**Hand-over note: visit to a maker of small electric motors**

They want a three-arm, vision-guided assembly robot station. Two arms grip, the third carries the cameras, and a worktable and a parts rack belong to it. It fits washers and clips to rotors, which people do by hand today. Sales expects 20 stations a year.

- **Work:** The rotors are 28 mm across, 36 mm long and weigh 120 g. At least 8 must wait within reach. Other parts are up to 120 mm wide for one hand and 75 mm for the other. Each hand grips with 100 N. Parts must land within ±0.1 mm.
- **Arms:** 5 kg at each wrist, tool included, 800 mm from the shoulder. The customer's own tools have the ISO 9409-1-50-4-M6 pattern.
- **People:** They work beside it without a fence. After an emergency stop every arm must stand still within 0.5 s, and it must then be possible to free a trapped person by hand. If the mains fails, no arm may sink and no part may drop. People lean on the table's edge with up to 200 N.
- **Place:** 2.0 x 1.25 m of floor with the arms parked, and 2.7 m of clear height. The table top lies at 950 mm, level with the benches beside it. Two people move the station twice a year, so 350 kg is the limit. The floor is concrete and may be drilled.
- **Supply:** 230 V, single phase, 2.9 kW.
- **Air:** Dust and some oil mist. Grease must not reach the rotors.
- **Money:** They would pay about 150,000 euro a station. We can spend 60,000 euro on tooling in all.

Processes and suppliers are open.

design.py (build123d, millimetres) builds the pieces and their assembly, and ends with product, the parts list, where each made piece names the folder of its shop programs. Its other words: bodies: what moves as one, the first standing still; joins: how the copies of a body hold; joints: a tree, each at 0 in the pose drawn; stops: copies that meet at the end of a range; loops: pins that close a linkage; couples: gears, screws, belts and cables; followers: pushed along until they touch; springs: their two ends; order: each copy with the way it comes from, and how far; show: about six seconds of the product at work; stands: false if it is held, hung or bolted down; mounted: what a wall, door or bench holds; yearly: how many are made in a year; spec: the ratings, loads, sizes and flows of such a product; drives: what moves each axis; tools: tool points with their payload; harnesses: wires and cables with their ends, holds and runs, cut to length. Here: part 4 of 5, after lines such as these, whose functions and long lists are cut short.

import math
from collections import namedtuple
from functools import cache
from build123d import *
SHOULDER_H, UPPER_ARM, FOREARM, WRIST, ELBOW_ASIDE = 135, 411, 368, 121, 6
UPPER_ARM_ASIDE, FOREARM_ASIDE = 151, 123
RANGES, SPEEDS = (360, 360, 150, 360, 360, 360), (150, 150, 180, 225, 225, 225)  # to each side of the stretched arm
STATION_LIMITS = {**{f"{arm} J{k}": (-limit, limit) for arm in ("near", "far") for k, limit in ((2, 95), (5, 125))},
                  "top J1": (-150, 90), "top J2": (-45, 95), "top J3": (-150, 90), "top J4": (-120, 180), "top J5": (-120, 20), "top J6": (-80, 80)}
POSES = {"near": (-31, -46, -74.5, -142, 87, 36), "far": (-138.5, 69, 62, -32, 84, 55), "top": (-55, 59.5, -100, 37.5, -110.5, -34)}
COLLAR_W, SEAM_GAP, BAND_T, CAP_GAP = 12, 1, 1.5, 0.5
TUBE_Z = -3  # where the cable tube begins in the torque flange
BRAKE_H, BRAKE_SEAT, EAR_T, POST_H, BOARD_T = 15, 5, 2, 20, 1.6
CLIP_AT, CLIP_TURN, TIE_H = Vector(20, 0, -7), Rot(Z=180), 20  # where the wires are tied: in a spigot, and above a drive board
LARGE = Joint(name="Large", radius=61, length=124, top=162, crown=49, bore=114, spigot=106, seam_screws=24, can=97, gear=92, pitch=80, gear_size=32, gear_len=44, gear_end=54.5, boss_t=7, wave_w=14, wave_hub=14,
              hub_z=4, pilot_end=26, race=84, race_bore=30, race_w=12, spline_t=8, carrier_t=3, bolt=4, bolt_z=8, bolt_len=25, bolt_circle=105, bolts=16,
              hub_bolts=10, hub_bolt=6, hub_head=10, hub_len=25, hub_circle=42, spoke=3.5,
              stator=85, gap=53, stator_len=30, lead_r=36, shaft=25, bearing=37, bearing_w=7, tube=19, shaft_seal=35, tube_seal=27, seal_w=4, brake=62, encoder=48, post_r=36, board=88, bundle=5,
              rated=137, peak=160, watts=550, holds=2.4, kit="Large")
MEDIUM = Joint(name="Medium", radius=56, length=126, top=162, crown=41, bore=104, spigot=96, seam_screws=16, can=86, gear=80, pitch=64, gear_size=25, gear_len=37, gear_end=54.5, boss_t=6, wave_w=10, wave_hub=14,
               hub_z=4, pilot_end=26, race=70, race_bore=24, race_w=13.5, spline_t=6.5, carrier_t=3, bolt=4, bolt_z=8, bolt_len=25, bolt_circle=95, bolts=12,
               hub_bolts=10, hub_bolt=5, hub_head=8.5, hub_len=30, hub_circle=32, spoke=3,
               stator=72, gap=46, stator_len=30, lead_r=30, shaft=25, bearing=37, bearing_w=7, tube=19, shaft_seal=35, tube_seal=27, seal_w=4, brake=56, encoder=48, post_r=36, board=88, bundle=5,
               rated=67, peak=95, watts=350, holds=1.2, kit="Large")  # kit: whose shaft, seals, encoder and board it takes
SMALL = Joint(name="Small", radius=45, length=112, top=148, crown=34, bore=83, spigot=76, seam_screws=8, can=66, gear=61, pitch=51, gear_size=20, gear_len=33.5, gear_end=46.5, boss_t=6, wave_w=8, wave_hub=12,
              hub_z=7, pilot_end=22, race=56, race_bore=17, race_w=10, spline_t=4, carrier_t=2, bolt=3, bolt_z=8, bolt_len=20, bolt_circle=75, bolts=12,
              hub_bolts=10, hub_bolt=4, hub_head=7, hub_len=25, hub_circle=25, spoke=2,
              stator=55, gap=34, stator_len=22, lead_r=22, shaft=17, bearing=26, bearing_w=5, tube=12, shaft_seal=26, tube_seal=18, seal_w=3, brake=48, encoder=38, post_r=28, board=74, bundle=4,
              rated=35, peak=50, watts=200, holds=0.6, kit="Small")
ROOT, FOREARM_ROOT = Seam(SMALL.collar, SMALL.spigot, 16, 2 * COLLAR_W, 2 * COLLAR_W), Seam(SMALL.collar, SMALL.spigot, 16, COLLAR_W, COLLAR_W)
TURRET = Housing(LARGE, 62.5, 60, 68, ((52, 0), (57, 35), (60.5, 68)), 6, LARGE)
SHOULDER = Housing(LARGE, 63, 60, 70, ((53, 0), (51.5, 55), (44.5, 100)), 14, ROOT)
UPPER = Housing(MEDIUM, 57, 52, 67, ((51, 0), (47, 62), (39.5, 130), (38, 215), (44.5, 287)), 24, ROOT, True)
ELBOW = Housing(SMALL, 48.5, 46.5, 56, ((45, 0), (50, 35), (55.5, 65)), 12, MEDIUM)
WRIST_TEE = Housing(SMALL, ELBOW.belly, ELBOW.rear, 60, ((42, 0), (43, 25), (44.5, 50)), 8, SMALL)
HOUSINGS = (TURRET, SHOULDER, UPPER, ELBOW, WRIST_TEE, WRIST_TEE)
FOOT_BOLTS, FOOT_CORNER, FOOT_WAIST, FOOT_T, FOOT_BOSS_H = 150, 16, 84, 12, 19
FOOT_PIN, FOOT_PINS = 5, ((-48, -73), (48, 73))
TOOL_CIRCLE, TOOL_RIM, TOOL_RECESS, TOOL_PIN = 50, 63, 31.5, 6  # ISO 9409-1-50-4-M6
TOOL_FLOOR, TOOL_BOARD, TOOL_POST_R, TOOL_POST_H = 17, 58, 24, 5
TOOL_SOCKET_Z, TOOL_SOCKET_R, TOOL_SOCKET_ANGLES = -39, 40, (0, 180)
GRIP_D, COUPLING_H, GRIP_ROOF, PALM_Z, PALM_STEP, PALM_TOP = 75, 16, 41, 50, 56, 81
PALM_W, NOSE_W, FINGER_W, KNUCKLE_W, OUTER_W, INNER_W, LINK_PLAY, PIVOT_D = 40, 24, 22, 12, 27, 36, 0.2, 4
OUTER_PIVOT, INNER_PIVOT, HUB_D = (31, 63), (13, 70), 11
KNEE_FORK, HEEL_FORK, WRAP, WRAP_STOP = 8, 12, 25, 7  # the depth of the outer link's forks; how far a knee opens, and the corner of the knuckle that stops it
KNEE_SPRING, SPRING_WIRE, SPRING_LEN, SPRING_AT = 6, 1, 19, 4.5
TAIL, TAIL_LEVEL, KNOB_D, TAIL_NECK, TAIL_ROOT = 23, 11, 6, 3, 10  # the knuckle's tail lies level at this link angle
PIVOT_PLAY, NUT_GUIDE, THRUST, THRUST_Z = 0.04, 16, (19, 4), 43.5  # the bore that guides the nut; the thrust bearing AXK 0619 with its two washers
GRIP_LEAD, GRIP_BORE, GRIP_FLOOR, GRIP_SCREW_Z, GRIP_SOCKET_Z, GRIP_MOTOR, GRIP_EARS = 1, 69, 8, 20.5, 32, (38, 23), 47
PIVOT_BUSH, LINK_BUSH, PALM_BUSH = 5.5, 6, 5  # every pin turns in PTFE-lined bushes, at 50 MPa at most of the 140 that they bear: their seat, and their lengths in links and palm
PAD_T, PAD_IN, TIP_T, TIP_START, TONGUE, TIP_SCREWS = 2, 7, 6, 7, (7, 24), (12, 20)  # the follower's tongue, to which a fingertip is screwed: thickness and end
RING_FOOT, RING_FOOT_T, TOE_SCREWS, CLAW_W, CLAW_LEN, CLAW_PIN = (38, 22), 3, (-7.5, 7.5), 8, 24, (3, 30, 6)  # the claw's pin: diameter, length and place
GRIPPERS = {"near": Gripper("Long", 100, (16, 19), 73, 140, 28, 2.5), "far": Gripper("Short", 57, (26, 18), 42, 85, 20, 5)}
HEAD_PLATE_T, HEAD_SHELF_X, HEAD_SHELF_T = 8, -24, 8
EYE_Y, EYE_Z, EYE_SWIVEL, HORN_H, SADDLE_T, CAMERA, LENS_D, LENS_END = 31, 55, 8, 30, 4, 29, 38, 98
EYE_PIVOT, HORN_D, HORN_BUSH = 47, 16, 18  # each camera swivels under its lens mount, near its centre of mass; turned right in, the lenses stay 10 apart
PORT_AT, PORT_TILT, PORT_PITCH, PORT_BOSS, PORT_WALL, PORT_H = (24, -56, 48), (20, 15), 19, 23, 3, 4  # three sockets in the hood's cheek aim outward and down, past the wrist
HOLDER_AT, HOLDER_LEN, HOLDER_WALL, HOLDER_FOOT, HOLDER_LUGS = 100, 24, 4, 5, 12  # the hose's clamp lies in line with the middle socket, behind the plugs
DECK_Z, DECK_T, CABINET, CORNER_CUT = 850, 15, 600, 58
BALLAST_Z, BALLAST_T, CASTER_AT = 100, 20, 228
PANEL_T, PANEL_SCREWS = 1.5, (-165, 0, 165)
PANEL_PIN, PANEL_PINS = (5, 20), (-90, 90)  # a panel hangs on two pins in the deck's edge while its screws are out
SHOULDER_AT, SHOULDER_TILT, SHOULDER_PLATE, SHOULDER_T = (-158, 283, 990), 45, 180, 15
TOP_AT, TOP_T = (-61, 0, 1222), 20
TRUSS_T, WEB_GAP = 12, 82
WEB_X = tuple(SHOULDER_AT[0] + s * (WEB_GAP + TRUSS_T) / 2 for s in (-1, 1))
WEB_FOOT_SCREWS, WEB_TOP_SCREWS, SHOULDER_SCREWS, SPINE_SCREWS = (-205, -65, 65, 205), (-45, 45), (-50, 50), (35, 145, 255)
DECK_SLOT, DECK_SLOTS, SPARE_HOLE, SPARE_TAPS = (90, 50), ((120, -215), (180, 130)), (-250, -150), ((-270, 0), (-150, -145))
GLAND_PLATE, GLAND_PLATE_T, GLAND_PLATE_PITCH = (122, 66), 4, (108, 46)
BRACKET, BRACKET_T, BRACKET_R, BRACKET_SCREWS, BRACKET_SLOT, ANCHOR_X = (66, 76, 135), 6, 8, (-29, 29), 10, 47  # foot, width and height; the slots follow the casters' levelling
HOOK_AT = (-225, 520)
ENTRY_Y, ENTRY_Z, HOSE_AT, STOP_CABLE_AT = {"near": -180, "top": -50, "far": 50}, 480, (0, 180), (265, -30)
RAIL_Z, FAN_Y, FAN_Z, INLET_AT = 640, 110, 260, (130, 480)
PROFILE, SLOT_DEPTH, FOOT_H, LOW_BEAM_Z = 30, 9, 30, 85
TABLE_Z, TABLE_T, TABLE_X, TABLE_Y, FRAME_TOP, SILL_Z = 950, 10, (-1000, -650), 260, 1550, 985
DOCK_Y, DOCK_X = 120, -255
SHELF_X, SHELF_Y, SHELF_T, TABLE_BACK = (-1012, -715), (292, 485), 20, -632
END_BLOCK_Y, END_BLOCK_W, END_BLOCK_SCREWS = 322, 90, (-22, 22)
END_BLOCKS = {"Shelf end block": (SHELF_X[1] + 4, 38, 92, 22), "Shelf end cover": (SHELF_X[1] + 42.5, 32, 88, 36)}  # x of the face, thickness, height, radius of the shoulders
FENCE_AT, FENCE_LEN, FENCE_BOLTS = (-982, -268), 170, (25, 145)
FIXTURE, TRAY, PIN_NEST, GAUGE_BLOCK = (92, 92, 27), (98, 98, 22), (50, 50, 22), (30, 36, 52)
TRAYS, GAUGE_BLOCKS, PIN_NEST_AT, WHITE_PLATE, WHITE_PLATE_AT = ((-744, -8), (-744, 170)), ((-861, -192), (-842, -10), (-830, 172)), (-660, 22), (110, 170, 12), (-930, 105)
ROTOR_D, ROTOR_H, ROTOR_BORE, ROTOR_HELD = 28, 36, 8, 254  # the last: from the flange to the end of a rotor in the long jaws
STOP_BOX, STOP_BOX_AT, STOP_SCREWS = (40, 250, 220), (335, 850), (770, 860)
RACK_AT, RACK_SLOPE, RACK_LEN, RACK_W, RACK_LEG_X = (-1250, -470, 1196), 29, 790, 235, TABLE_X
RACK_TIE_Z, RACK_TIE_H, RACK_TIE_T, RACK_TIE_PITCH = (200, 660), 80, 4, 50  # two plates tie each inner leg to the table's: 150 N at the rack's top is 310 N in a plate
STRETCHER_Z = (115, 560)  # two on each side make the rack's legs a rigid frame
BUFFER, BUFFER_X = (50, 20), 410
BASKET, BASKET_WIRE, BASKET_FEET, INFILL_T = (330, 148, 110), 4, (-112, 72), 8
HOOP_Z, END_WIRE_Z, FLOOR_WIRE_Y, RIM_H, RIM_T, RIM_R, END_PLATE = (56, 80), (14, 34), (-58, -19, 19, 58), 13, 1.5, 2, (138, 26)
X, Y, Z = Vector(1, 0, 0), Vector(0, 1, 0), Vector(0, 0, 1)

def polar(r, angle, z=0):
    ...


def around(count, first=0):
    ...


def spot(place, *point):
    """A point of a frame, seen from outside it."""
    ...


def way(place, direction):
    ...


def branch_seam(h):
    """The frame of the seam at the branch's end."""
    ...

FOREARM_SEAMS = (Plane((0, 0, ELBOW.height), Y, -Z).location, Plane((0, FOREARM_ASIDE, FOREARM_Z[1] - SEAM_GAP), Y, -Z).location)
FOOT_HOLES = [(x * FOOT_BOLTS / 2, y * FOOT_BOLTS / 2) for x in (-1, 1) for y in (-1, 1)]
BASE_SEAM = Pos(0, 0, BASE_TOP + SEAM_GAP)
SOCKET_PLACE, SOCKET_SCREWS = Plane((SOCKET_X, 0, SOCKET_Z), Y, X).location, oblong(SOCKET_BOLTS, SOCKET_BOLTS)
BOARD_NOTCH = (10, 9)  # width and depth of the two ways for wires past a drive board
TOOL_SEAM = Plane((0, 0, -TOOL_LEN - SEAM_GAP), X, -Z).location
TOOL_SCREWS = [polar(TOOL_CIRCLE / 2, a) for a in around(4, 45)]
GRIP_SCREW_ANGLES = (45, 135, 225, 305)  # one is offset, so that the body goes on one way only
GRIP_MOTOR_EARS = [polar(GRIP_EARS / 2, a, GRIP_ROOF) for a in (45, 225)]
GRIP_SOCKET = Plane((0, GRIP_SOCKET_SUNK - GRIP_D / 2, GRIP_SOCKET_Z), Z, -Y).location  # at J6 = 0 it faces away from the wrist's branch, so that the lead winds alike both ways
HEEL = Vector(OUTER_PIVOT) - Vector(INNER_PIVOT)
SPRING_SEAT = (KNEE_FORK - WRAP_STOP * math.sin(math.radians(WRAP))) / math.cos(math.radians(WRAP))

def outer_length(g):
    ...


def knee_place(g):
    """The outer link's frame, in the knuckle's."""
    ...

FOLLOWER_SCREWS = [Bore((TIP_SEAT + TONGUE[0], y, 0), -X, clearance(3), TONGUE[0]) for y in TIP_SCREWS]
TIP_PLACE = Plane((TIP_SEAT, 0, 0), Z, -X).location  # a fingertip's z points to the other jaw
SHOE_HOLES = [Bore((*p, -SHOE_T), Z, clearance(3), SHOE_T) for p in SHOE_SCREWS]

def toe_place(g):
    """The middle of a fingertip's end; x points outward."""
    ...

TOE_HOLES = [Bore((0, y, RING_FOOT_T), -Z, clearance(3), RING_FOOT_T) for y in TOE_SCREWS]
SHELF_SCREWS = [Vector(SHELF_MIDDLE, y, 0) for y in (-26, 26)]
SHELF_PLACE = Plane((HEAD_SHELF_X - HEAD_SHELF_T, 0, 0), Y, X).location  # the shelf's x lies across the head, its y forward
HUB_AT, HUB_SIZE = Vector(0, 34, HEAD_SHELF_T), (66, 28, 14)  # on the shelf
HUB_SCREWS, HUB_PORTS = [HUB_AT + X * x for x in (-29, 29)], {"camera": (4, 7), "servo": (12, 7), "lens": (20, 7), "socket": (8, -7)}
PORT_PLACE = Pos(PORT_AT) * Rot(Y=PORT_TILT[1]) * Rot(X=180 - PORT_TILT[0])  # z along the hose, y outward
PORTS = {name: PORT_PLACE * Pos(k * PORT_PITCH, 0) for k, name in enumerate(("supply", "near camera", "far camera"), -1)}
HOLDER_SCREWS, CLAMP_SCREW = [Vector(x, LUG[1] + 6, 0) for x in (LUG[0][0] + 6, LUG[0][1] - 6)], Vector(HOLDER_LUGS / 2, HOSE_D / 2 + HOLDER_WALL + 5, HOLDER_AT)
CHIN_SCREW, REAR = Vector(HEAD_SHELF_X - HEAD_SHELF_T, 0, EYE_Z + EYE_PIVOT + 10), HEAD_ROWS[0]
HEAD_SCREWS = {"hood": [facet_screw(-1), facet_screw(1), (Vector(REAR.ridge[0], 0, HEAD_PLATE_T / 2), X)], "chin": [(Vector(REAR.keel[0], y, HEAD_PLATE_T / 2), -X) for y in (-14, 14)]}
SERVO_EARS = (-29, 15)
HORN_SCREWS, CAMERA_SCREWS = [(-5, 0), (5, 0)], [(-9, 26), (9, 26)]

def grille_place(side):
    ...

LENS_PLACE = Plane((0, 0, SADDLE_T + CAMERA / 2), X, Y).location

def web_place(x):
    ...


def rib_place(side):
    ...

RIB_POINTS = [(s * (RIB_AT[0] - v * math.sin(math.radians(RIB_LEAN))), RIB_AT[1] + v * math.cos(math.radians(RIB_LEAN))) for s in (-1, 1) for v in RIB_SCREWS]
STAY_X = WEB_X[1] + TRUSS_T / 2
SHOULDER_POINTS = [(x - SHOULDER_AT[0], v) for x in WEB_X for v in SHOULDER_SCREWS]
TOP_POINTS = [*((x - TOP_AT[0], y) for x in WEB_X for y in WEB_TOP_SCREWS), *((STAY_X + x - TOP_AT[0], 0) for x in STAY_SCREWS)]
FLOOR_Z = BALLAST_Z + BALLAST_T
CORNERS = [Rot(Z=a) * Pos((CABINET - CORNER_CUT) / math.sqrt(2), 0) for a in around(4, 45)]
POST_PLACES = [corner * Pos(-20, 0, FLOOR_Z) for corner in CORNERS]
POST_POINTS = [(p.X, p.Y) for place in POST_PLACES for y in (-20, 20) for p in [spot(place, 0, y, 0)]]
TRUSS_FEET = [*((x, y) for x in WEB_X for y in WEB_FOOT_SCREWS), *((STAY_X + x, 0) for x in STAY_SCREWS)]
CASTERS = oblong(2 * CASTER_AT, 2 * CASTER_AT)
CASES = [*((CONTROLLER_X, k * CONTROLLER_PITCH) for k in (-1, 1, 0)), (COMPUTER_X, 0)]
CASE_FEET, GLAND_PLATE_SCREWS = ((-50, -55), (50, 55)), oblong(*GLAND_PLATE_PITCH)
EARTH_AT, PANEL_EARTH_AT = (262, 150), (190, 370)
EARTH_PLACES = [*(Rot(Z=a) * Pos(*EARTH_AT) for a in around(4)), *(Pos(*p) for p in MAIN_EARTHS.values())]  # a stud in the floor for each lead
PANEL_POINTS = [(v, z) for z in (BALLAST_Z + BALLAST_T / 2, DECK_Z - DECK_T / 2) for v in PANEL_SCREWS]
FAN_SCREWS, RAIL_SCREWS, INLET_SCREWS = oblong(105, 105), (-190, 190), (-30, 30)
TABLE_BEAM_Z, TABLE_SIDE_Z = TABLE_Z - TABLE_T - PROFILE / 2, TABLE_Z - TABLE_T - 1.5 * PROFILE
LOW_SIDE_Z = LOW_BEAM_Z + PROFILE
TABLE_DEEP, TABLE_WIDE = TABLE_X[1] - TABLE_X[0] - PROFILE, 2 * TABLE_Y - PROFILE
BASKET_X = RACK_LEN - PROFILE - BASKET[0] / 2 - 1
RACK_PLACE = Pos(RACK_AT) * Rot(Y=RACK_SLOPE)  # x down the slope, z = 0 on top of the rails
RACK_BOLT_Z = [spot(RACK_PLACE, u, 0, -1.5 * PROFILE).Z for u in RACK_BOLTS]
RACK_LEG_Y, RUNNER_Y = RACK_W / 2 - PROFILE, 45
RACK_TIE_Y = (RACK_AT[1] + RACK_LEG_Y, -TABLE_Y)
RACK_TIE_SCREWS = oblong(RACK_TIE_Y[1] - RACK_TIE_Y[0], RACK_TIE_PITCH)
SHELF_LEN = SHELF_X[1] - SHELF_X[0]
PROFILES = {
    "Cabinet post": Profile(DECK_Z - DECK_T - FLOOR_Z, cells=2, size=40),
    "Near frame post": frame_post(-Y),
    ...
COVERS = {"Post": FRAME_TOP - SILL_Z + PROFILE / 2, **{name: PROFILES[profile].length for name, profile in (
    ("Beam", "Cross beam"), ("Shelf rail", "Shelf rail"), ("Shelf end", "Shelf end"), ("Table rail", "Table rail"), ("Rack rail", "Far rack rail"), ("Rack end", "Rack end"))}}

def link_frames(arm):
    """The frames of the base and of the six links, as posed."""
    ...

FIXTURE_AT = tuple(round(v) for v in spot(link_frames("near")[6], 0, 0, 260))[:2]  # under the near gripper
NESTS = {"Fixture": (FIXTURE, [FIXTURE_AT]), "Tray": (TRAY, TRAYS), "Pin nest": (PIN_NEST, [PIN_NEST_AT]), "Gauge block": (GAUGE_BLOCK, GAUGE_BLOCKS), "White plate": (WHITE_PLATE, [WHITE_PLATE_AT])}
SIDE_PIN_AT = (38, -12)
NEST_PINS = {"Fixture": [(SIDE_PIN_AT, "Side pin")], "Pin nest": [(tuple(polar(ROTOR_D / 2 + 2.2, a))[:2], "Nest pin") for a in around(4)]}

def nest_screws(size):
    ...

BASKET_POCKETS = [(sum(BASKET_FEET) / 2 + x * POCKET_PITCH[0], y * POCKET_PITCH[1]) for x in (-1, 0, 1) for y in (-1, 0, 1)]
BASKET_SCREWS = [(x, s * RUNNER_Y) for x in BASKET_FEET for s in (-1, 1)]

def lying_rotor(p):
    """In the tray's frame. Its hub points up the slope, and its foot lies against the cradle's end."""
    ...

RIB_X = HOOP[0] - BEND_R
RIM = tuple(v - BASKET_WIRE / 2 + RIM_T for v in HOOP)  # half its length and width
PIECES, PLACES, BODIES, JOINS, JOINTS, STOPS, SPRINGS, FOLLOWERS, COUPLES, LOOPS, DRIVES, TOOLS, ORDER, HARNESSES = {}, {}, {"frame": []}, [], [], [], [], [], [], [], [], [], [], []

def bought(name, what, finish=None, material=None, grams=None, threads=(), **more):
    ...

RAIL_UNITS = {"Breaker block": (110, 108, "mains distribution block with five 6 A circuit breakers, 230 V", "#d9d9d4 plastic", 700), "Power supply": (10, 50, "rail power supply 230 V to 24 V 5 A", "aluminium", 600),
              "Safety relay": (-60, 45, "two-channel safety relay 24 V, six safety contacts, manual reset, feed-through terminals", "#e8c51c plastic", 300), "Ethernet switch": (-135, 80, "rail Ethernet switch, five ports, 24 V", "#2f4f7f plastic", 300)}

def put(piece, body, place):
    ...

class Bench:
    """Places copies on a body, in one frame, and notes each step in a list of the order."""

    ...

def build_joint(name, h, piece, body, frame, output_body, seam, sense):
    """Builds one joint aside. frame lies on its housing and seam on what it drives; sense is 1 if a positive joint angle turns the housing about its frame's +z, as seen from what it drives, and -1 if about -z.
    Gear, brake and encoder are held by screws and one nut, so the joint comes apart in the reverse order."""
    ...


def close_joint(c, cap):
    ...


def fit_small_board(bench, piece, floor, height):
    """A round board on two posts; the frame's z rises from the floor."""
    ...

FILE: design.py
def build_arm(arm, plate):
    f = link_frames(arm)
    links = ["frame", *(f"{arm} {link}" for link in ("turret", "upper arm", "elbow", "forearm", "wrist", "flange"))]
    frames = [f[1] * Plane((0, 0, -TURRET.height), Y, Z).location, f[2] * Plane((0, UPPER_ARM_ASIDE - SHOULDER.height, 0), Z, Y).location,
              f[2] * Plane((0, UPPER_ARM_ASIDE - UPPER.height, UPPER_ARM), -Z, Y).location, f[3] * Plane((0, 0, ELBOW.height), Y, -Z).location,
              f[4] * Plane((0, FOREARM_ASIDE - WRIST_TEE.height, FOREARM), -Z, Y).location, f[5] * Plane((0, 0, WRIST_TEE.height), Y, -Z).location]
    ends = [frame * branch_seam(h) for frame, h in zip(frames, HOUSINGS)]
    seams = [f[0] * BASE_SEAM, ends[0], ends[3], f[4] * FOREARM_SEAMS[0], ends[5], f[6] * TOOL_SEAM]
    pieces = ("Turret housing", "Shoulder housing", "Upper arm", "Elbow housing", "Wrist housing", "Wrist housing")
    joints = []
    for k, (axis, inner) in enumerate(((Z, False), (Y, False), (Y, True), (Z, True), (Y, True), (Z, True))):
        name, angle, j = f"{arm} J{k + 1}", POSES[arm][k], HOUSINGS[k].joint
        Bench(links[k], f[k + 1]).hinge(name, links[k + 1], spot(f[k + 1].inverse() * frames[k], 0, 0, j.hub_z + j.race_w / 2), axis, range=[v - angle for v in STATION_LIMITS.get(name, (-RANGES[k], RANGES[k]))])
        sense = (-1 if inner else 1) * round(way(frames[k], Z).dot(way(f[k + 1], axis)))
        joints.append(build_joint(name, HOUSINGS[k], pieces[k], links[k + 1 - inner], frames[k], links[k + inner], seams[k], sense))
        DRIVES.append({"joint": name, "by": joints[k]["motor"], "rated": j.rated, "peak": j.peak, "speed": SPEEDS[k], "brake": True})

    base = Bench("frame", f[0])
    for p in FOOT_PINS:
        base.dowel(FOOT_PIN, 16, (*p, -8), Z, plate)
    c = {"joints": joints, "frames": f, "links": links, "base": base.fit("Arm base")}
    base.screw("ISO4762", 8, 25, [(*p, FOOT_T) for p in FOOT_HOLES])
    c["socket"] = base.on(frame=SOCKET_PLACE).fit("Base socket", Z, 25)  # its lead is soldered on first, and the lead's plug goes through the hole
    base.on(frame=SOCKET_PLACE).screw("ISO4762", 3, 8, [(*p, EAR_T) for p in SOCKET_SCREWS])

    def mount(k, seam, side, collar_body, j, band, **more):
        bench = Bench(collar_body, seam)
        bench.take(joints[k]["bench"], f"{arm} J{k + 1} unit", side, j.reach + 8)
        bench.seam(j, band, **more)

    mount(0, seams[0], Z, links[0], LARGE, "Large band")
    mount(1, seams[1], Z, links[1], LARGE, "Large band", foot=way(f[0], -Z))
    mount(2, ends[1], Z, links[2], ROOT, "Root band")
    mount(3, seams[2], -Z, links[3], MEDIUM, "Medium band")
    forearm = Bench(links[4], f[4], [])
    c["forearm"] = forearm.fit("Forearm")
    forearm.on(frame=FOREARM_SEAMS[1]).key(SMALL, c["forearm"])
    c["clip"] = forearm.on(frame=FOREARM_SEAMS[1]).fit("Wire clip", -Z, 20, CLIP_TURN, (c["forearm"], "glue"))
    Bench(links[4], f[4]).take(forearm, f"{arm} forearm", Z, 20)
    Bench(links[4], seams[3]).seam(FOREARM_ROOT, "Blue band")
    mount(4, ends[4], -Z, links[4], SMALL, "Blue band")
    mount(5, seams[4], -Z, links[5], SMALL, "Small band")
    tool = Bench(links[6], f[6], [])
    c["flange"] = tool.fit("Tool flange")
    c["board"] = fit_small_board(tool.on(frame=Rot(X=180)), "Tool board", TOOL_FLOOR, TOOL_POST_H)
    c["tool sockets"] = [tool.fit("M8 socket", polar(1, a), 15, Plane(polar(TOOL_SOCKET_R, a, TOOL_SOCKET_Z), z_dir=polar(1, a)).location) for a in TOOL_SOCKET_ANGLES]
    tool.dowel(TOOL_PIN, 12, (TOOL_CIRCLE / 2, 0, -6), Z, c["flange"])  # an m6 pin in the standard's H7 hole, with retaining compound
    Bench(links[6], f[6]).take(tool, f"{arm} tool flange", Z, 20)
    c["last"] = Bench(links[6], seams[5]).seam(SMALL, "Blue band")
    for joint, cap in zip(joints, ("Turret cap", "Shoulder cap", "Upper arm cap", "Wrist cap", "Wrist cap", "Wrist cap")):
        close_joint(joint, cap)

    kind, c["straps"] = "hose" if arm == "top" else "cable", []
    for link, body, frame, holder in (("Upper arm", links[2], frames[2], joints[2]["housing"]), ("Forearm", links[4], f[4], c["forearm"])):
        c["straps"].append(put(bought(f"{link} {kind} strap", f"hook-and-loop band with {kind} clip, for the {link.lower()}", "black rubber", "rubber", 30), body, frame))
        ORDER.append({"put": c["straps"][-1:], "in_place": "wound"})
        JOINS.append([c["straps"][-1], holder, "clamp"])  # a rubber-lined band, pulled tight and closed on itself
    return c


def link_angle(g, opening):
    return math.degrees(math.asin((opening / 2 + PAD_IN - INNER_PIVOT[0]) / g.link))


def nut_height(g, opening):
    return OUTER_PIVOT[1] + TAIL * math.sin(math.radians(link_angle(g, opening) - TAIL_LEVEL))


def screw_turn(g, opening):
    """Degrees of the lead screw from the pose as drawn to that opening."""
    return round((nut_height(g, g.opening) - nut_height(g, opening)) * 360 / GRIP_LEAD)


def build_finger(arm, side, flat, palm):
    """flat: x outward, y along the gripper."""
    g = GRIPPERS[arm]
    angle = link_angle(g, g.opening)
    knuckle, inner = flat.on(f"{arm} {side} knuckle", Pos(OUTER_PIVOT) * Rot(Z=-angle)), flat.on(f"{arm} {side} inner link", Pos(INNER_PIVOT) * Rot(Z=-angle))
    outer, finger = knuckle.on(f"{arm} {side} outer link", knee_place(g)), inner.on(f"{arm} {side} finger", Pos(0, g.link) * Rot(Z=angle))
    flat.bushes("Palm bush", PALM_BUSH, [INNER_PIVOT], NOSE_W, palm)
    lever_set = knuckle.aside()
    lever = lever_set.fit(f"{g.name} knuckle")
    lever_set.bushes("Link bush", LINK_BUSH, [(0, 0), g.knee], KNUCKLE_W, lever)
    knuckle.take(lever_set, knuckle.body + " with bushes", polar(1, angle), 40)
    flat.dowel(PIVOT_D, NOSE_W, (*OUTER_PIVOT, -NOSE_W / 2), Z, palm)
    stay = inner.fit(f"{g.name} inner link", Y, 30)
    for s in (-1, 1):  # two short pins leave the palm's slot to the knuckle's tail
        inner.dowel(PIVOT_D, 10, (0, 0, s * (INNER_W / 2 - 10.5)), Z * s, stay)

    jaw = finger.aside()
    jaw.bushes("Link bush", LINK_BUSH, [(0, 0), HEEL], KNUCKLE_W, jaw.fit("Follower"))
    tip = jaw.fit(f"{g.name} fingertip", -X, 10, TIP_PLACE)
    jaw.screw("ISO7380", 3, 12, [h.at for h in FOLLOWER_SCREWS], X)
    jaw.fit(f"{g.name} finger pad", -X, 10, TIP_PLACE * Pos(0, 0, TIP_T), (tip, "glue"))
    if arm == "far":
        toe = jaw.on(frame=toe_place(g))
        end = toe.fit("Ring foot" if side == "left" else "Claw", Z, 10)
        toe.screw("ISO7380", 3, 8, [h.at for h in TOE_HOLES])
        if side == "right":
            d, length, x = CLAW_PIN
            toe.fit(bought(f"Dowel {d}x{length}", f"ISO2338 {d}x{length}"), Z, length, Pos(x, 0, CLAW_LEN + 1 - length / 2), (end, "glue"))
    elif side == "right":
        back = jaw.on(frame=TIP_PLACE)
        back.fit("Finger shoe", -Z, 30)
        back.screw("ISO7380", 3, 8, [h.at for h in SHOE_HOLES], -Z)
    finger.take(jaw, finger.body + " with tip", Y, 30)
    inner.dowel(PIVOT_D, INNER_W - 1, (0, g.link, (1 - INNER_W) / 2), Z, stay)

    sprung = outer.aside()
    link = sprung.fit(f"{g.name} outer link")
    spring = sprung.fit("Knee spring", -Y, 30, Plane((SPRING_AT, SPRING_SEAT, 0), X, Y).location)
    outer.take(sprung, outer.body + " with spring", X, 30)
    for y in (0, outer_length(g)):
        outer.dowel(PIVOT_D, OUTER_W - 1, (0, y, (1 - OUTER_W) / 2), Z, link)

    knee = f"{arm} {side} knee"
    flat.hinge(knuckle.body, knuckle.body, OUTER_PIVOT)
    flat.hinge(inner.body, inner.body, INNER_PIVOT)
    inner.hinge(finger.body, finger.body, (0, g.link))
    knuckle.hinge(knee, outer.body, g.knee, -Z, range=[0, WRAP], after={f"{arm} grip": screw_turn(g, g.stroke / 2)})
    STOPS.extend({"joint": knee, "at": at, "between": [link, lever]} for at in (0, WRAP))
    FOLLOWERS.append({"joint": knee, "between": [link, lever], "toward": -1})
    SPRINGS.append({"copy": spring, "from": [knuckle.body, spot(outer.frame, SPRING_AT, SPRING_SEAT, 0)], "to": [outer.body, spot(outer.frame, SPRING_AT, SPRING_SEAT + SPRING_LEN, 0)]})
    LOOPS.append({"between": [finger.body, outer.body], "at": spot(finger.frame, HEEL), "axis": way(flat.frame, Z)})
    LOOPS.append({"between": [f"{arm} drive nut", knuckle.body], "type": "slot", "at": spot(knuckle.frame, polar(TAIL, 180 + TAIL_LEVEL)), "axis": way(flat.frame, Z), "along": way(flat.frame, X)})


def build_gripper(arm, c):
    g, hand = GRIPPERS[arm], Bench(c["links"][6], c["frames"][6])
    nut_z, screw_body, nut_body = nut_height(g, g.opening), f"{arm} lead screw", f"{arm} drive nut"
    hand.fit("Gripper coupling", Z, 15)
    hand.screw("ISO4762", 6, 12, [p + Z * GRIP_FLOOR / 2 for p in TOOL_SCREWS], sunk=GRIP_FLOOR / 2)
    c["grip board"] = fit_small_board(hand, "Gripper board", GRIP_FLOOR, TOOL_POST_H)
    palm = hand.aside()
    body = palm.fit("Gripper body")
    nut = palm.on(nut_body).fit("Drive nut", Z, 45, Pos(0, 0, nut_z))
    hand.hinge(f"{arm} grip", screw_body, (0, 0, GRIP_ROOF), range=[screw_turn(g, g.stroke), screw_turn(g, 0.2)])
    hand.hinge(nut_body, nut_body, (0, 0, nut_z), kind="slide")
    for side, turn in (("left", 0), ("right", 180)):
        build_finger(arm, side, palm.on(frame=Rot(Z=turn) * Rot(X=90)), body)
    palm.fit("Thrust bearing", -Z, 35, Pos(0, 0, THRUST_Z))
    c["grip motor"], screw = palm.unit([("Gripper motor", hand.body, hand.frame), ("Lead screw", screw_body, hand.frame)], -Z, 65)
    palm.screw("ISO4762", 3, 8, [p - Z * EAR_T for p in GRIP_MOTOR_EARS], -Z)
    c["grip socket"] = palm.fit("M8 socket", -Y, 15, GRIP_SOCKET)
    hand.take(palm, f"{arm} gripper", Z, 15)
    for a in GRIP_SCREW_ANGLES:
        hand.screw("ISO7380", 3, 8, [polar(GRIP_D / 2, a, GRIP_SCREW_Z)], polar(1, a))
    if arm == "near":
        hand.fit("Rotor blank", Z, 60, Pos(0, 0, ROTOR_HELD) * Rot(X=180) * Rot(Z=30))
    COUPLES.append({"follows": nut_body, "drive": f"{arm} grip", "ratio": -GRIP_LEAD / 360, "between": [nut, screw]})
    DRIVES.append({"joint": f"{arm} grip", "by": [c["grip motor"], screw], "rated": 0.2, "peak": 0.85, "speed": 1440})
    TOOLS.append({"on": body, "at": spot(hand.frame, 0, 0, INNER_PIVOT[1] + g.link + g.finger / 2), "payload_kg": g.payload})


def build_head(c):
    head = Bench(c["links"][6], c["frames"][6])
    carrier = head.aside()
    plate = carrier.fit("Head plate")
    shelf = carrier.on(frame=SHELF_PLACE).aside()
    board = shelf.fit("Head shelf")
    for s in (-1, 1):
        shelf.fit("Horn bush", at=Pos(s * EYE_Y, EYE_Z + EYE_PIVOT), join=(board, "press"))
    carrier.take(shelf, "head shelf", Z, 40)
    carrier.screw("ISO4762", 4, 16, SHELF_SCREWS, -Z)
    c["hose holder"] = carrier.fit("Hose holder", -Z)
    carrier.screw("ISO7380", 5, 12, [p - Z * HOLDER_FOOT for p in HOLDER_SCREWS], -Z)
    clamp = carrier.on(frame=PORT_PLACE)
    clamp.screw("ISO4762", 4, 16, [CLAMP_SCREW], X)
    clamp.fit("Nut M4", -X, 10, Plane(CLAMP_SCREW - X * HOLDER_LUGS, Z, -X).location)
    head.take(carrier, "camera carrier", Z, 15)
    head.screw("ISO4762", 6, 16, [p + Z * HEAD_PLATE_T for p in TOOL_SCREWS])
    c["hub"] = head.on(frame=SHELF_PLACE).fit("Camera hub")
    head.on(frame=SHELF_PLACE).screw("ISO4762", 3, 20, [p + Z * HUB_SIZE[2] for p in HUB_SCREWS])
    c["eyes"] = []
    for side, s in (("near", -1), ("far", 1)):
        name, seat = f"{side} camera swivel", head.on(frame=SHELF_PLACE * Pos(s * EYE_Y, EYE_Z + EYE_PIVOT))
        servo = seat.unit([("Swivel servo", head.body, seat.frame), ("Servo horn", name, seat.frame)], -Z)
        seat.screw("ISO4762", 3, 8, [(0, y, -EAR_T) for y in SERVO_EARS], -Z)
        mount = seat.on(name, Pos(0, -EYE_PIVOT, HEAD_SHELF_T + HORN_H))
        eye = mount.aside()
        eye.fit("Camera saddle")
        camera = eye.fit("Camera")
        eye.screw("ISO10642", 3, 8, [(*p, 0) for p in CAMERA_SCREWS], -Z)
        mount.take(eye, f"{side} camera", Z, 40)
        mount.screw("ISO10642", 3, 8, [(x, EYE_PIVOT, SADDLE_T) for x, _ in HORN_SCREWS])
        barrel = mount.on(frame=LENS_PLACE * Rot(Z=90 - 90 * s))
        c["eyes done"] = lens = barrel.fit("Lens", Z, 15)
        seat.hinge(name, name, range=[-EYE_SWIVEL, EYE_SWIVEL])
        DRIVES.append({"joint": name, "by": servo, "rated": 0.15, "peak": 0.5, "speed": 300})
        c["eyes"].append((s, servo[0], seat.frame, camera, mount.frame, lens, barrel.frame))
    lid = head.aside()
    hood, c["ports"] = lid.fit("Hood"), {}
    for name, place in PORTS.items():
        c["ports"][name] = lid.on(frame=place).fit("M12 supply socket" if name == "supply" else "M12 socket", Z, 15)
        lid.on(frame=place).fit("Socket nut", -Z, 6, Pos(0, 0, -PORT_WALL) * Rot(X=180))
    head.take(lid, "hood", X, 90)
    head.fit("Chin", -X, 70)
    head.screw("ISO4762", 3, 8, [CHIN_SCREW - X * 3], -X, 35)
    for p, out in (*HEAD_SCREWS["hood"], *HEAD_SCREWS["chin"]):
        head.screw("ISO7380", 3, 8, [p], out)
    for s in (-1, 1):
        head.on(frame=grille_place(s)).fit("Grille", join=(hood, "glue"))
    TOOLS.append({"on": plate, "at": spot(head.frame, 0, 0, HEAD_PLATE_T), "payload_kg": 5})  # 6 kg less the head


def panel_place(angle):
    return Plane(polar(CABINET / 2, angle), polar(1, angle + 90), polar(1, angle)).location


def start_panel(piece, angle):
    """A panel with its two hanging pins and its earth stud, which are welded on inside before coating."""
    built = Bench("frame", panel_place(angle), [])
    sheet = built.fit(piece)
    for v in PANEL_PINS:
        built.fit("Weld pin", -Z, at=Pos(v, DECK_Z - DECK_T / 2) * Rot(X=180), join=(sheet, "weld"))
    return built, sheet, built.fit("Weld stud", -Z, at=Pos(PANEL_EARTH_AT) * Rot(X=180), join=(sheet, "weld"))


def fit_panel(built, name, travel):
    bench = Bench("frame", built.frame)
    bench.take(built, name, Z, travel)
    bench.screw("ISO7380", 5, 10, [(*p, PANEL_T) for p in PANEL_POINTS])


def build_cabinet():
    floor = Bench("frame")
    c = {"ballast": floor.fit("Ballast plate", at=Pos(0, 0, BALLAST_Z))}
    floor.unit([("Caster", "frame", Pos(*p) * Rot(Z=-90 if p[1] > 0 else 90)) for p in CASTERS], -Z, 20)
    floor.unit([("Cabinet post", "frame", place) for place in POST_PLACES])
    floor.screw("ISO4762", 8, 35, [(*p, BALLAST_Z) for p in POST_POINTS], -Z)
    c["earths"] = [floor.fit("Earth stud", at=Pos(0, 0, FLOOR_Z) * place) for place in EARTH_PLACES]
    c["cases"] = [floor.fit(piece, at=Pos(*p, FLOOR_Z)) for piece, p in zip(["Arm controller"] * 3 + ["Vision computer"], CASES)]
    floor.screw("ISO4762", 6, 30, [(x + u, y + v, BALLAST_Z) for x, y in CASES for u, v in CASE_FEET], -Z)

    truss = floor.aside()
    c["deck"] = truss.fit("Deck", at=Pos(0, 0, DECK_Z - DECK_T))
    c["deck earth"] = truss.fit("Earth stud", -Z, at=Pos(*EARTH_AT, DECK_Z - DECK_T) * Rot(X=180))
    under = truss.on(frame=Pos(0, 0, DECK_Z - DECK_T))
    under.fit("Blanking plug", -Z, at=Pos(SPARE_HOLE) * Rot(X=180))
    c["lead glands"] = []
    for slot in (under.on(frame=Pos(*p, -GLAND_PLATE_T)) for p in DECK_SLOTS):
        slot.fit("Gland plate", -Z)
        slot.screw("ISO7380", 5, 12, GLAND_PLATE_SCREWS, -Z)
        c["lead glands"].append(slot.fit("Lead gland", -Z, at=Rot(X=180)))
    webs = [web_place(WEB_X[0]) * Pos(0, 0, TRUSS_T) * Rot(Y=180), web_place(WEB_X[1])]
    truss.fit("Truss web", at=webs[1])
    truss.fit("Truss spine", -X, at=Pos(SHOULDER_AT[0], TRUSS_T / 2, DECK_Z) * Rot(X=90))
    truss.unit([("Truss rib", "frame", rib_place(s)) for s in (-1, 1)], -X)
    truss.fit("Truss web", -X, at=webs[0])
    for web in webs:
        truss.on(frame=web).screw("ISO10642", 6, 25, [(*p, TRUSS_T) for p in (*RIB_POINTS, *((0, z) for z in SPINE_SCREWS))])
    c["stay"] = truss.fit("Truss stay", X, at=Pos(STAY_X, TRUSS_T / 2, DECK_Z) * Rot(X=90))
    truss.screw("ISO4762", 6, 25, [(*p, DECK_Z - DECK_T) for p in TRUSS_FEET], -Z)
    for arm, piece, t, points in (("near", "Shoulder plate", SHOULDER_T, SHOULDER_POINTS), ("far", "Shoulder plate", SHOULDER_T, SHOULDER_POINTS), ("top", "Top plate", TOP_T, TOP_POINTS)):
        seat = truss.on(frame=link_frames(arm)[0] * Pos(0, 0, -t))
        c[arm] = seat.fit(piece)
        seat.screw("ISO4762", 6, 20, [(*p, 8) for p in points])
    floor.take(truss, "truss", Z, 40)
    floor.screw("ISO4762", 8, 20, [(*p, DECK_Z - 8) for p in POST_POINTS], sunk=8)

    c["hose fitting"] = floor.fit("Hose fitting", at=Pos(*HOSE_AT, DECK_Z))
    c["stop gland"] = floor.fit("Lead gland", at=Pos(*STOP_CABLE_AT, FLOOR_Z))
    for corner in CORNERS:
        floor.on(frame=corner).fit("Floor bracket", X)
        upright = floor.on(frame=corner * Plane((BRACKET_T, 0, BALLAST_Z + BALLAST_T / 2), Y, X).location)
        upright.screw("ISO4762", 8, 20, upright.washers([(y, 0, 0) for y in BRACKET_SCREWS], 20, 8))

    rear, c["rear"], stud = start_panel("Rear panel", 0)
    c["panel earths"] = [stud]
    c["entries"] = {arm: rear.fit("Arm cable gland", at=Pos(y, ENTRY_Z, PANEL_T)) for arm, y in ENTRY_Y.items()}
    rear.unit([("Gland nut", "frame", rear.frame * Pos(y, ENTRY_Z) * Rot(X=180)) for y in ENTRY_Y.values()], -Z, 20)
    rear.fit("Cable hook", at=Pos(*HOOK_AT, PANEL_T))
    rear.screw("ISO7380", 5, 10, [HOOK_AT], -Z)
    electrics = rear.aside()
    rail = electrics.fit("Mounting rail", -Z, at=Pos(0, RAIL_Z))
    for name, (y, *_) in RAIL_UNITS.items():
        c[name] = electrics.fit(name, -X, 400, Pos(y, RAIL_Z), (rail, "clamp"))
    rear.take(electrics, "electrics", -Z, 30)
    c["fans"] = rear.unit([("Filter fan", "frame", rear.frame * Pos(s * FAN_Y, FAN_Z)) for s in (-1, 1)], -Z, 20)
    c["inlet"] = rear.fit("Mains inlet", -Z, 20, Pos(INLET_AT))
    rear.screw("ISO7380", 5, 8, [(y, RAIL_Z, PANEL_T) for y in RAIL_SCREWS])
    rear.screw("ISO7380", 5, 12, [*((s * FAN_Y + u, FAN_Z + v, PANEL_T) for s in (-1, 1) for u, v in FAN_SCREWS), *((INLET_AT[0] + u, INLET_AT[1], PANEL_T) for u in INLET_SCREWS)])
    fit_panel(rear, "rear panel", 90)
    return c


def lying(start, along):
    """A profile that lies along +x has its own y up; along +y, down."""
    return Plane(start, Y if along == X else X, along).location


def bolt_profile(bench, name, place, length=35, only=None):
    bolts = PROFILES[name].bolts[only or slice(None)]
    for side in (X, -X, Y, -Y):
        if points := [Vector(0, y, z) + side * (PROFILE / 2 - SLOT_DEPTH) for y, z, out in bolts if out == side]:
            bench.on(frame=place).screw("ISO4762", 6, length, points, side, SLOT_DEPTH)

def build_table():
    floor, half, strips = Bench("frame"), PROFILE / 2, []

    def cover(bench, name, profile, place, *slots):
        """Slots are (angle, y of the cell); their strips go in once the frames are bolted together."""
        strips.extend((f"{name} slot cover", profile, bench.frame * place * Pos(0, y) * Rot(Z=angle)) for angle, y in slots)

    def tie_nuts(bench, y):
        """They slide in from the legs' lower ends, before bolts and feet close the slots."""
        for x, side in zip(TABLE_X, (-X, X)):
            bench.slot_nuts([(x + side.X * half, y, z + s * RACK_TIE_PITCH / 2) for z in RACK_TIE_Z for s in (-1, 1)], side, -Z, RACK_TIE_Z[1] + PROFILE)

    table = floor.aside()
    across = lambda x, z: lying((x, -TABLE_WIDE / 2, z), Y)
    top = table.fit("Table top", at=Pos(0, 0, TABLE_Z - TABLE_T))
    for x in TABLE_X:
        table.fit("Table beam", -Z, at=across(x, TABLE_BEAM_Z))
        bolt_profile(table, "Table beam", across(x, TABLE_BEAM_Z), 30)
    posts_at = {"Near frame post": (TABLE_X[0], -TABLE_Y), "Near table leg": (TABLE_X[1], -TABLE_Y), "Far frame post": (TABLE_X[0], TABLE_Y), "Far table leg": (TABLE_X[1], TABLE_Y)}
    c = {name: table.fit(name, -Y if "post" in name else -Z, at=Pos(*p, FOOT_H)) for name, p in list(posts_at.items())[:2]}
    table.fit("Table panel", -Z, 900, Plane((TABLE_X[0] - INFILL_T / 2, 0, (TABLE_BEAM_Z + LOW_BEAM_Z) / 2), Y, X).location)
    beams = table.unit([("Cross beam", "frame", across(TABLE_X[0], z)) for z in (FRAME_TOP - half, SILL_Z, LOW_BEAM_Z)], Y, 520)
    table.fit("Docking beam", Y, at=across(TABLE_X[1], LOW_BEAM_Z))
    c |= {name: table.fit(name, Y if "post" in name else -Z, at=Pos(*p, FOOT_H)) for name, p in list(posts_at.items())[2:]}
    c["sides"] = table.unit([("Side beam", "frame", lying((TABLE_X[0] + half, s * TABLE_Y, z), X)) for s in (-1, 1) for z in (TABLE_SIDE_Z, LOW_SIDE_Z)], -Z)
    tie_nuts(table, RACK_TIE_Y[1])
    for name, p in posts_at.items():
        bolt_profile(table, name, Pos(*p, FOOT_H), only=slice(6))
        table.fit("Levelling foot", -Z, 20, Pos(*p))
        if "post" in name:
            table.fit("Square end cap", at=Pos(*p, FRAME_TOP), join=(c[name], "press"))
            cover(table, "Post", c[name], Pos(*p, FRAME_TOP - COVERS["Post"]), (180, 0), (math.copysign(90, p[1]), 0))
    cover(table, "Beam", beams[0], across(TABLE_X[0], FRAME_TOP - half), (180, 0), (270, 0))
    cover(table, "Beam", beams[1], across(TABLE_X[0], SILL_Z), (180, 0))
    box = Pos(TABLE_X[0] - half, *STOP_BOX_AT)
    button = box * Plane((-STOP_BOX[0], -85, 55), Y, -X).location
    c["stop"] = table.unit([("Stop box", "frame", box), ("Stop collar", "frame", button), ("Stop button", "frame", button)], -X)[0]
    bolt_profile(table, "Far frame post", Pos(*posts_at["Far frame post"], FOOT_H), only=slice(6, None))
    ties = [lying((TABLE_X[1] + half, s * DOCK_Y, LOW_BEAM_Z), X) for s in (-1, 1)]
    c["ties"] = table.unit([("Docking tie", "frame", place) for place in ties], X)
    bolt_profile(table, "Docking beam", across(TABLE_X[1], LOW_BEAM_Z))

    middle = Pos(sum(SHELF_X) / 2, sum(SHELF_Y) / 2, TABLE_Z + half)
    shelf, reach = table.on(frame=middle).aside(), (SHELF_Y[1] - SHELF_Y[0]) / 2
    shelf.fit("Shelf plate", at=Pos(0, 0, -INFILL_T / 2))
    rails = [Rot(Z=a) * lying((-SHELF_LEN / 2, reach, 0), X) for a in (0, 180)]
    for s, slots in ((-1, [(270, 0), (180, 0)]), (1, [])):
        place = lying((s * (SHELF_LEN / 2 - half), half - reach, 0), Y)
        cover(shelf, "Shelf end", shelf.fit("Shelf end", X * s, at=place), place, *slots)
    shelf_rails = [shelf.fit("Shelf rail", side, at=rail) for rail, side in zip(rails, (Y, -Y))]
    for name, rail, cap in zip(shelf_rails, rails, (Rot(Y=180), Pos(0, 0, SHELF_LEN))):
        bolt_profile(shelf, "Shelf rail", rail, only=slice(2, None))
        shelf.fit("Square end cap", -X, at=rail * cap, join=(name, "press"))
    table.take(shelf, "side shelf", Z, 40)
    for name, rail, angles in zip(shelf_rails, rails, ([90], [0, 90])):
        bolt_profile(table, "Shelf rail", middle * rail, 30, slice(2))
        cover(table, "Shelf rail", name, middle * rail, *((angle, 0) for angle in angles))
    for name, (x, thickness, _, _) in END_BLOCKS.items():
        table.fit(name, at=Plane((x, END_BLOCK_Y, TABLE_Z), Y, X).location)
        table.screw("ISO4762", 6, 25, [(x + thickness / 2, END_BLOCK_Y + y, TABLE_Z - TABLE_T) for y in END_BLOCK_SCREWS], -Z)
    fence = lying((*FENCE_AT, TABLE_Z + half), X)
    rail = table.fit("Table rail", at=fence)
    bolt_profile(table, "Table rail", fence, 30)
    cover(table, "Table rail", rail, fence, (90, 0), (180, 0))
    table.fit("Square end cap", X, 12, fence * Pos(0, 0, FENCE_LEN), (rail, "press"))
    for name, (size, places) in NESTS.items():
        for p in places:
            seat = table.on(frame=Pos(*p, TABLE_Z))
            c[name] = seat.fit(name)
            seat.screw("ISO4762", 4, {12: 16, 22: 25, 27: 30, 52: 55}[size[2]], [(*q, size[2] - 5) for q in nest_screws(size)])
            for q, pin in NEST_PINS.get(name, ()):
                if pin != "Side pin":
                    seat.fit(pin, at=Pos(*q, size[2]), join=(c[name], "press"))
    floor.take(table, "table", -X, 100)
    floor.fit("Side pin", at=Pos(*FIXTURE_AT, TABLE_Z + FIXTURE[2]) * Pos(SIDE_PIN_AT), join=(c["Fixture"], "press"))
    for place in ties:
        bolt_profile(floor, "Docking tie", place)

    rack = Bench("frame", RACK_PLACE, [])
    level = Bench("frame", steps=rack.steps)
    rack.unit([("Rack runner", "frame", RACK_PLACE * lying((PROFILE, s * RUNNER_Y, -3 * half), X)) for s in (-1, 1)])
    rack.slot_nuts([(BASKET_X + x, s * RUNNER_Y, -PROFILE) for x in BASKET_FEET for s in (-1, 1)], Z, X, BASKET[0])
    for turn, side in ((0, -X), (180, X)):
        place = Pos(RACK_LEN / 2, 0, -PROFILE) * Rot(Z=turn) * lying((half - RACK_LEN / 2, half - RACK_W / 2, 0), Y)
        name = rack.fit("Rack end", side, at=place)
        bolt_profile(rack, "Rack end", place)
        cover(rack, "Rack end", name, place, (270, -half), (180, -half), (180, half))
    legs = [(name, Pos(x, RACK_AT[1], FOOT_H) * Rot(Z=turn) * Pos(0, RACK_LEG_Y)) for name, x in zip(("Tall rack leg", "Short rack leg"), RACK_LEG_X) for turn in (180, 0)]
    buffer = (BUFFER_X, RACK_W / 2 - half, -3 * half)
    for name, s in (("Near rack rail", -1), ("Far rack rail", 1)):
        place = lying((0, s * RACK_W / 2, -PROFILE), X)
        rail = rack.fit(name, Y * s, at=place)
        if s > 0:
            rack.slot_nuts([buffer], -Y, X, RACK_LEN - BUFFER_X + 20)
        bolt_profile(rack, name, place, only=slice(4))
        level.unit([(leg_name, "frame", at) for leg_name, at in legs[s > 0::2]], -Z)
        level.slot_nuts([(x, RACK_AT[1] + s * (RACK_LEG_Y + half), z) for x, z in zip(RACK_LEG_X, RACK_BOLT_Z)], Y * s, Z, 80)
        bolt_profile(rack, name, place, 30, slice(4, None))
        for at, side in ((Rot(Y=180), -X), (Pos(0, 0, RACK_LEN), X)):
            for y in (-half, half):
                rack.fit("Square end cap", side, at=place * at * Pos(0, y), join=(rail, "press"))
        cover(rack, "Rack rail", rail, place, (90, half), (90 - 90 * s, -half), (90 - 90 * s, half))
    rack.fit("Buffer", -Y, 10, Plane(buffer, z_dir=-Y).location)
    for s in (-1, 1):
        level.unit([("Rack stretcher", "frame", lying((RACK_LEG_X[0] + half, RACK_AT[1] + s * RACK_LEG_Y, z), X)) for z in STRETCHER_Z], Y * s)
    level.unit([("Rack brace", "frame", lying((x, RACK_AT[1] - RACK_LEG_Y + half, LOW_BEAM_Z), Y)) for x in RACK_LEG_X], -X)
    tie_nuts(level, RACK_TIE_Y[0])
    for (name, at), outer in zip(legs, (3, 1, 1, 3)):
        bolt_profile(level, name, at, only=slice(1))
        bolt_profile(level, name, at, only=slice(outer, outer + 2))
        level.fit("Levelling foot", -Z, 20, at * Pos(0, 0, -FOOT_H))
    floor.take(rack, "rack", -Y, 100)
    for x, side in zip(TABLE_X, (-X, X)):
        for z in RACK_TIE_Z:
            plate = floor.on(frame=Plane((x + side.X * half, sum(RACK_TIE_Y) / 2, z), Y, side).location)
            plate.fit("Rack tie")
            plate.screw("ISO4762", 6, 12, [(*p, RACK_TIE_T) for p in RACK_TIE_SCREWS])
    for name, profile, place in strips:
        Bench("frame", place).fit(name, X, 5, join=(profile, "snap"))

    basket = Bench("frame", RACK_PLACE * Pos(BASKET_X, 0, BASKET_WIRE / 2 - PROFILE), [])
    ribs = basket.unit([("Basket cross rib", "frame", basket.frame * Plane((x, 0, 0), Y, X).location) for x in (-RIB_X, 0, RIB_X)])
    floor_wires = basket.unit([("Basket floor wire", "frame", basket.frame * Plane((0, y, BASKET_WIRE), z_dir=X).location) for y in FLOOR_WIRE_Y], Z, 120)
    hoops = basket.unit([("Basket hoop", "frame", basket.frame * Pos(0, 0, z)) for z in HOOP_Z], Z, 120)
    feet = basket.unit([("Basket foot", "frame", basket.frame * Pos(x, 0, -BASKET_WIRE / 2)) for x in BASKET_FEET], -Z)
    JOINS.extend([a, b, "weld"] for wires, across in ((ribs, hoops), (floor_wires, ribs + feet)) for a in wires for b in across)  # resistance welds at the crossings
    for side, rib in ((-X, ribs[0]), (X, ribs[2])):
        on_end = lambda x, z: Plane(side * x + Z * z, Y, -side).location
        wires = basket.unit([("Basket end wire", "frame", basket.frame * on_end(RIB_X + BASKET_WIRE, z) * Rot(Y=90)) for z in END_WIRE_Z], side, 20)
        plate, rim = basket.fit("Basket end plate", -side, 20, on_end(RIB_X - BASKET_WIRE / 2, HOOP_Z[0])), basket.fit("Basket rim", Z, 30, on_end(RIM[0], BASKET[2] - RIM_H / 2))
        JOINS.extend([[ribs[1], rim, "weld"], *([rib, b, "weld"] for b in (*wires, plate, rim))])
    Bench("frame", RACK_PLACE).take(basket, "basket", Z, 60)
    tray = Bench("frame", basket.frame * Pos(0, 0, BASKET_WIRE / 2))
    pockets = tray.fit("Basket tray", Z, BASKET[2] + 10)
    tray.screw("ISO4762", 6, 20, tray.washers([(*p, 7) for p in BASKET_SCREWS], BASKET[2]), sunk=BASKET[2])
    for p in BASKET_POCKETS:
        tray.fit("Rotor blank", Z, BASKET[2], lying_rotor(p), (pockets, "rests"))
    return c


CABINET_COPIES = build_cabinet()
ARMS = {arm: build_arm(arm, CABINET_COPIES[arm]) for arm in ("top", "far", "near")}
for arm in GRIPPERS:
    build_gripper(arm, ARMS[arm])
build_head(ARMS["top"])
TABLE_COPIES = build_table()
for angle in around(3):
    Bench("frame").fit("Rotor blank", at=Pos(*TRAYS[1], TABLE_Z + TRAY[2]) * Pos(polar(20, angle)), join=(TABLE_COPIES["Tray"], "rests"))
for side, angle in (("far", 90), ("front", 180), ("near", 270)):
    panel, _, stud = start_panel("Panel", angle)
    CABINET_COPIES["panel earths"].append(stud)
    fit_panel(panel, f"{side} panel", 25)

# 230 V: inlet with switch and 13 A breaker -> breaker block -> three controllers, computer and 24 V supply, 6 A each.
# Earth: inlet -> floor plate -> each panel, the breaker block and the deck, every lead on a stud of its own; each arm by its cable and the shell of its socket.
# 24 V 5 A: rail supply -> safety relay, Ethernet switch, two fans.
# Each controller -> arm cable -> base socket -> the six drive boards in a chain, with a plug pair at each seam, carries the CAN bus and three 48 V lines, each on safety contacts of its own:
#   Drives, fused 15 A (30 A for 2 s) on three AWG20 wires and contacts a pole; each wrist board has an 8 A fuse, and two AWG22 a pole go on from there.
#     One large joint at its rating takes 10.7 A, and J1 to J3 together 27.6 A; the controller plans moves within these limits, and the computer those of all three arms within 38 A.
#   Gate drivers, fused 1 A. Brakes, 0.75 A, fused 2 A. A turning motor can feed neither of them.
# Stop: button, two channels -> safety relay -> each controller. It ramps down with up to each joint's peak torque, and closes the brakes at once if a joint falls behind the ramp.
#   At standstill, or after 0.5 s, it cuts all three lines: without gate supply no motor has torque. The drives stay off until the button is pulled out and the reset button pressed.
#   Its safety function limits speed, by pose and load, to what stops in 0.4 s, and the tool to 1 m/s (0.25 m/s while people share the unfenced table).
#   Stretched out with the full load, J2 has 160 - 128 N m left for 15 kg m2: it descends at 45 degrees a second at most, and stops in 0.37 s and 8 degrees.
# Release, after a stop: the key switch picks one arm and the selector one joint. The guarded button closes that code through the key to the chosen controller's own return, so no other sees it.
#   That controller turns on its gate and brake lines, with the drives' line still open. The one board shorts its motor's windings and only then lifts its brake, so the joint
#   can be pushed by hand and sinks at under 10 degrees a second with the full load. The other 17 brakes stay closed; letting go, or 15 degrees a second, closes this one.
# Drive board: drives' or brakes' line -> 5 V (lamp) -> 3.3 V (processor, encoder reader); gate line -> 12 V. Motor and brake on J3, lamp on J4 (first joint only).
#   On J2 the gauge board, which amplifies the torque bridge on the flange: the shaft's wires carry 1.1 V at peak torque, and are filtered at the drive board.
# 24 V 3 A: tool board -> both tool sockets, fused 1.5 A each; they are spare, for tools that need no lead of their own.
# 24 V 1 A and bus: the controller's tool port -> lead along the arm -> gripper board -> motor and encoder on its J2.
# 24 V 1 A and two gigabit links: computer -> three cables in the hose -> sockets in the hood -> camera hub -> two cameras and the focus drivers of their lenses (5 V), and two swivel servos (12 V).
ARM_AMPS, WRIST_AMPS = 15, 8
BUS = {"BRAKES": ("AWG26 orange", 0.8), "GATES": ("AWG26 violet", 0.05), "CANH": ("AWG26 yellow", 0.05), "CANL": ("AWG26 green", 0.05)}
GAUGE = {"+3V3": ("AWG30 red", 0.01), "GAUGE_RETURN": ("AWG30 black", 0.01), "GAUGE_P": ("AWG30 white", 0.01), "GAUGE_N": ("AWG30 blue", 0.01)}
TOOL_PINS, BASE_SOCKET_PINS = "+48V +48V CANH GND GND CANL".split(), "+48V GND CANH CANL BRAKES GATES".split()
SHAFT_CUTS = {"Large": (42, 162, 45), "Small": (36, 141, 38)}  # board to holder, down the shaft, on to the gauge
PAIR_IN, PAIR_BELOW = 15, 4  # a plug pair lies at the end of each spigot


def bus_pins(poles, gauge=False, fused=False):
    """The nets of a two-row plug with so many contacts for each pole of the drives' supply."""
    return ["+48V_IN" if fused else "+48V"] * poles + ["BRAKES", "CANH"] + ["+3V3", "GAUGE_P"] * gauge + ["GND"] * poles + ["GATES", "CANL"] + ["GAUGE_RETURN", "GAUGE_N"] * gauge


def motor_pins(j):
    phases = ["PHASE_U", "PHASE_V", "PHASE_W"]
    return [*phases, "BRAKES", "BRAKE", "-"] if j is SMALL else [*phases, "BRAKES", *phases, "BRAKE"]


def shaft_poles(j):
    return 2 if j is SMALL else 3


def bus_wires(poles):
    size, amps = (20, ARM_AMPS) if poles == 3 else (22, WRIST_AMPS)
    return {"+48V": (f"AWG{size} red", amps / poles), "GND": (f"AWG{size} black", amps / poles), **BUS}


def end(on, by, at, out, place=Location(), **more):
    return {"on": on, "by": by, "at": spot(place, at), "out": way(place, out), **more}


def plug(board, ref, **more):
    return {"board": board, "ref": ref, **more}


def hold(by, at, along, place=Location()):
    return {"by": by, "at": spot(place, at), "along": way(place, along)}


def tie(on, at, along, place, **more):
    return {"tie": on, "at": spot(place, at), "along": way(place, along), **more}


def led(place, *points):
    return [spot(place, p) for p in points]


def wires(a, b, rows):
    """Rows (net, wire, amps), pin for pin."""
    return [[net, f"{a}.{k}", f"{b}.{k}", wire, amps] for k, (net, wire, amps) in enumerate(rows, 1)]


def matched(a, a_pins, b, b_pins, kinds):
    """A wire for each two pins of the same net; ahead of a board's fuse, the net's name ends in _IN."""
    pins_of = lambda pins, net: [(k, name) for k, name in enumerate(pins, 1) if name.removesuffix("_IN") == net]
    return [[first if first == second else f"{first}>{second}", f"{a}.{m}", f"{b}.{n}", wire + " PTFE flex", amps]
            for net, (wire, amps) in kinds.items() for (m, first), (n, second) in zip(pins_of(a_pins, net), pins_of(b_pins, net))]


def bus(rail, size, amps):
    return [(rail, f"AWG{size} red PTFE flex", amps), ("GND", f"AWG{size} black PTFE flex", amps), ("CANH", "AWG26 yellow PTFE flex", 0.05), ("CANL", "AWG26 green PTFE flex", 0.05)]


def signals(nets, size=30, amps=0.05):
    return [(net, f"AWG{size} {colour} PTFE flex", amps) for net, colour in zip(nets.split(), ("red", "black", "white", "blue"))]


def harness(name, after, ends, runs, holds=None, **more):
    HARNESSES.append({"name": name, **({"after": after} if after else {}), "ends": ends, "holds": holds or {}, "runs": runs, **more})


def lead(name, after, a, b, via, rows, holds=None, cover="twisted"):
    harness(name, after, {"a": a, "b": b}, [{"via": ["a", *via, "b"], "cover": cover}], holds, wires=wires("a", "b", rows))


def cable(name, after, a, b, via, kind, d, holds=None, **more):
    harness(name, after, {"a": a, "b": b}, [["a", *via, "b"]], holds, cables=[{"kind": kind, "d": d, "from": "a", "to": "b", **more}])


def cores(*rows):
    return [[net, str(k + 1), str(k + 1), colour, amps] for k, (net, colour, amps) in enumerate(rows)]


def plug_top(j):
    return j.board_z + BOARD_T + 18


def notch(j):
    return (j.board - BOARD_NOTCH[1]) / 2


def over_the_edge(c, side):
    """From a plug of the drive board down through the notch beside it."""
    j = c["joint"]
    return led(c["frame"], (side * (notch(j) - 4), j.board / 11, plug_top(j) + 7), (side * notch(j), 0, plug_top(j) - 5))


def pair_place(seam, j):
    return seam * Pos(j.spigot / 2 - PAIR_IN, 0, -SEAM_GAP - j.reach - PAIR_BELOW)


def half_pair(spigot, place, poles, side, **more):
    return end(spigot, f"Micro-Fit 2x{poles + 2}", (0, 0, 0), Y * side, place, row=way(place, X), keyed="pins toward the shaft, sockets toward the branch", **more)


def slack_loop(place):
    """It lets a joint be held 45 mm off its seam while the pair is plugged."""
    return led(place, (-38, -3, -1), (-30, -21, -3), (-13, -28, -2))


def wire_shaft(name, c, far_end, far_pins, onward, holds=None):
    """The bus and the gauge board's wires, from the drive board down the hollow shaft, where they twist. They are threaded while the joint lies on the bench, and then take their housing at the board."""
    j, poles = c["joint"], shaft_poles(c["joint"])
    pins, tie_z = bus_pins(poles, True), j.board_z + BOARD_T + TIE_H
    ends = {"drive": plug(c["board"], "J2", fitted_in_place=True), "next": far_end, "gauge": plug(c["gauge"], "J1", out=way(c["seam"], -Z))}
    runs = [["drive", SHAFT_CUTS[j.kit][0], "holder"], ["holder", SHAFT_CUTS[j.kit][1], "grommet"], ["grommet", 7, "fork"], {"via": ["fork", *onward, "next"], "cover": "twisted"},
            {"via": ["fork", SHAFT_CUTS[j.kit][2], *led(c["seam"], polar(j.hub / 4 + 4, j.gauge_angle - 20, -20)), "gauge"], "cover": "twisted"}]
    holds = {"holder": tie(c["holder"], (0, 0, tie_z - 2), Z, c["frame"]), "grommet": hold(c["grommet"], (0, 0, TUBE_Z - 1), Z, c["seam"]),
             "fork": {"at": spot(c["seam"], 0, 0, -12), "along": way(c["seam"], Z)}, **(holds or {})}
    sensor = [[net + ">GND" * (net == "GAUGE_RETURN"), *rest] for net, *rest in matched("drive", pins, "gauge", list(GAUGE), GAUGE)]
    harness(name, c["posts"][0], ends, runs, holds, wires=matched("drive", pins, "next", far_pins, bus_wires(poles)) + sensor)


def wire_branch(name, c, poles, far_end, onward, holds=None):
    """From the drive board to the end of the housing's branch; it is laid before the board covers the way."""
    j = c["joint"]
    via = ["drive", onward[0], *over_the_edge(c, 1), spot(c["frame"], notch(j) + 1, 0, j.board_z - 2), *onward[1:], "next"]
    harness(name, c["ring"], {"drive": plug(c["board"], "J1", after=c["holder"]), "next": far_end}, [{"via": via, "cover": "twisted"}], holds,
            wires=matched("drive", bus_pins(3, fused=j is SMALL), "next", bus_pins(poles), bus_wires(poles)))
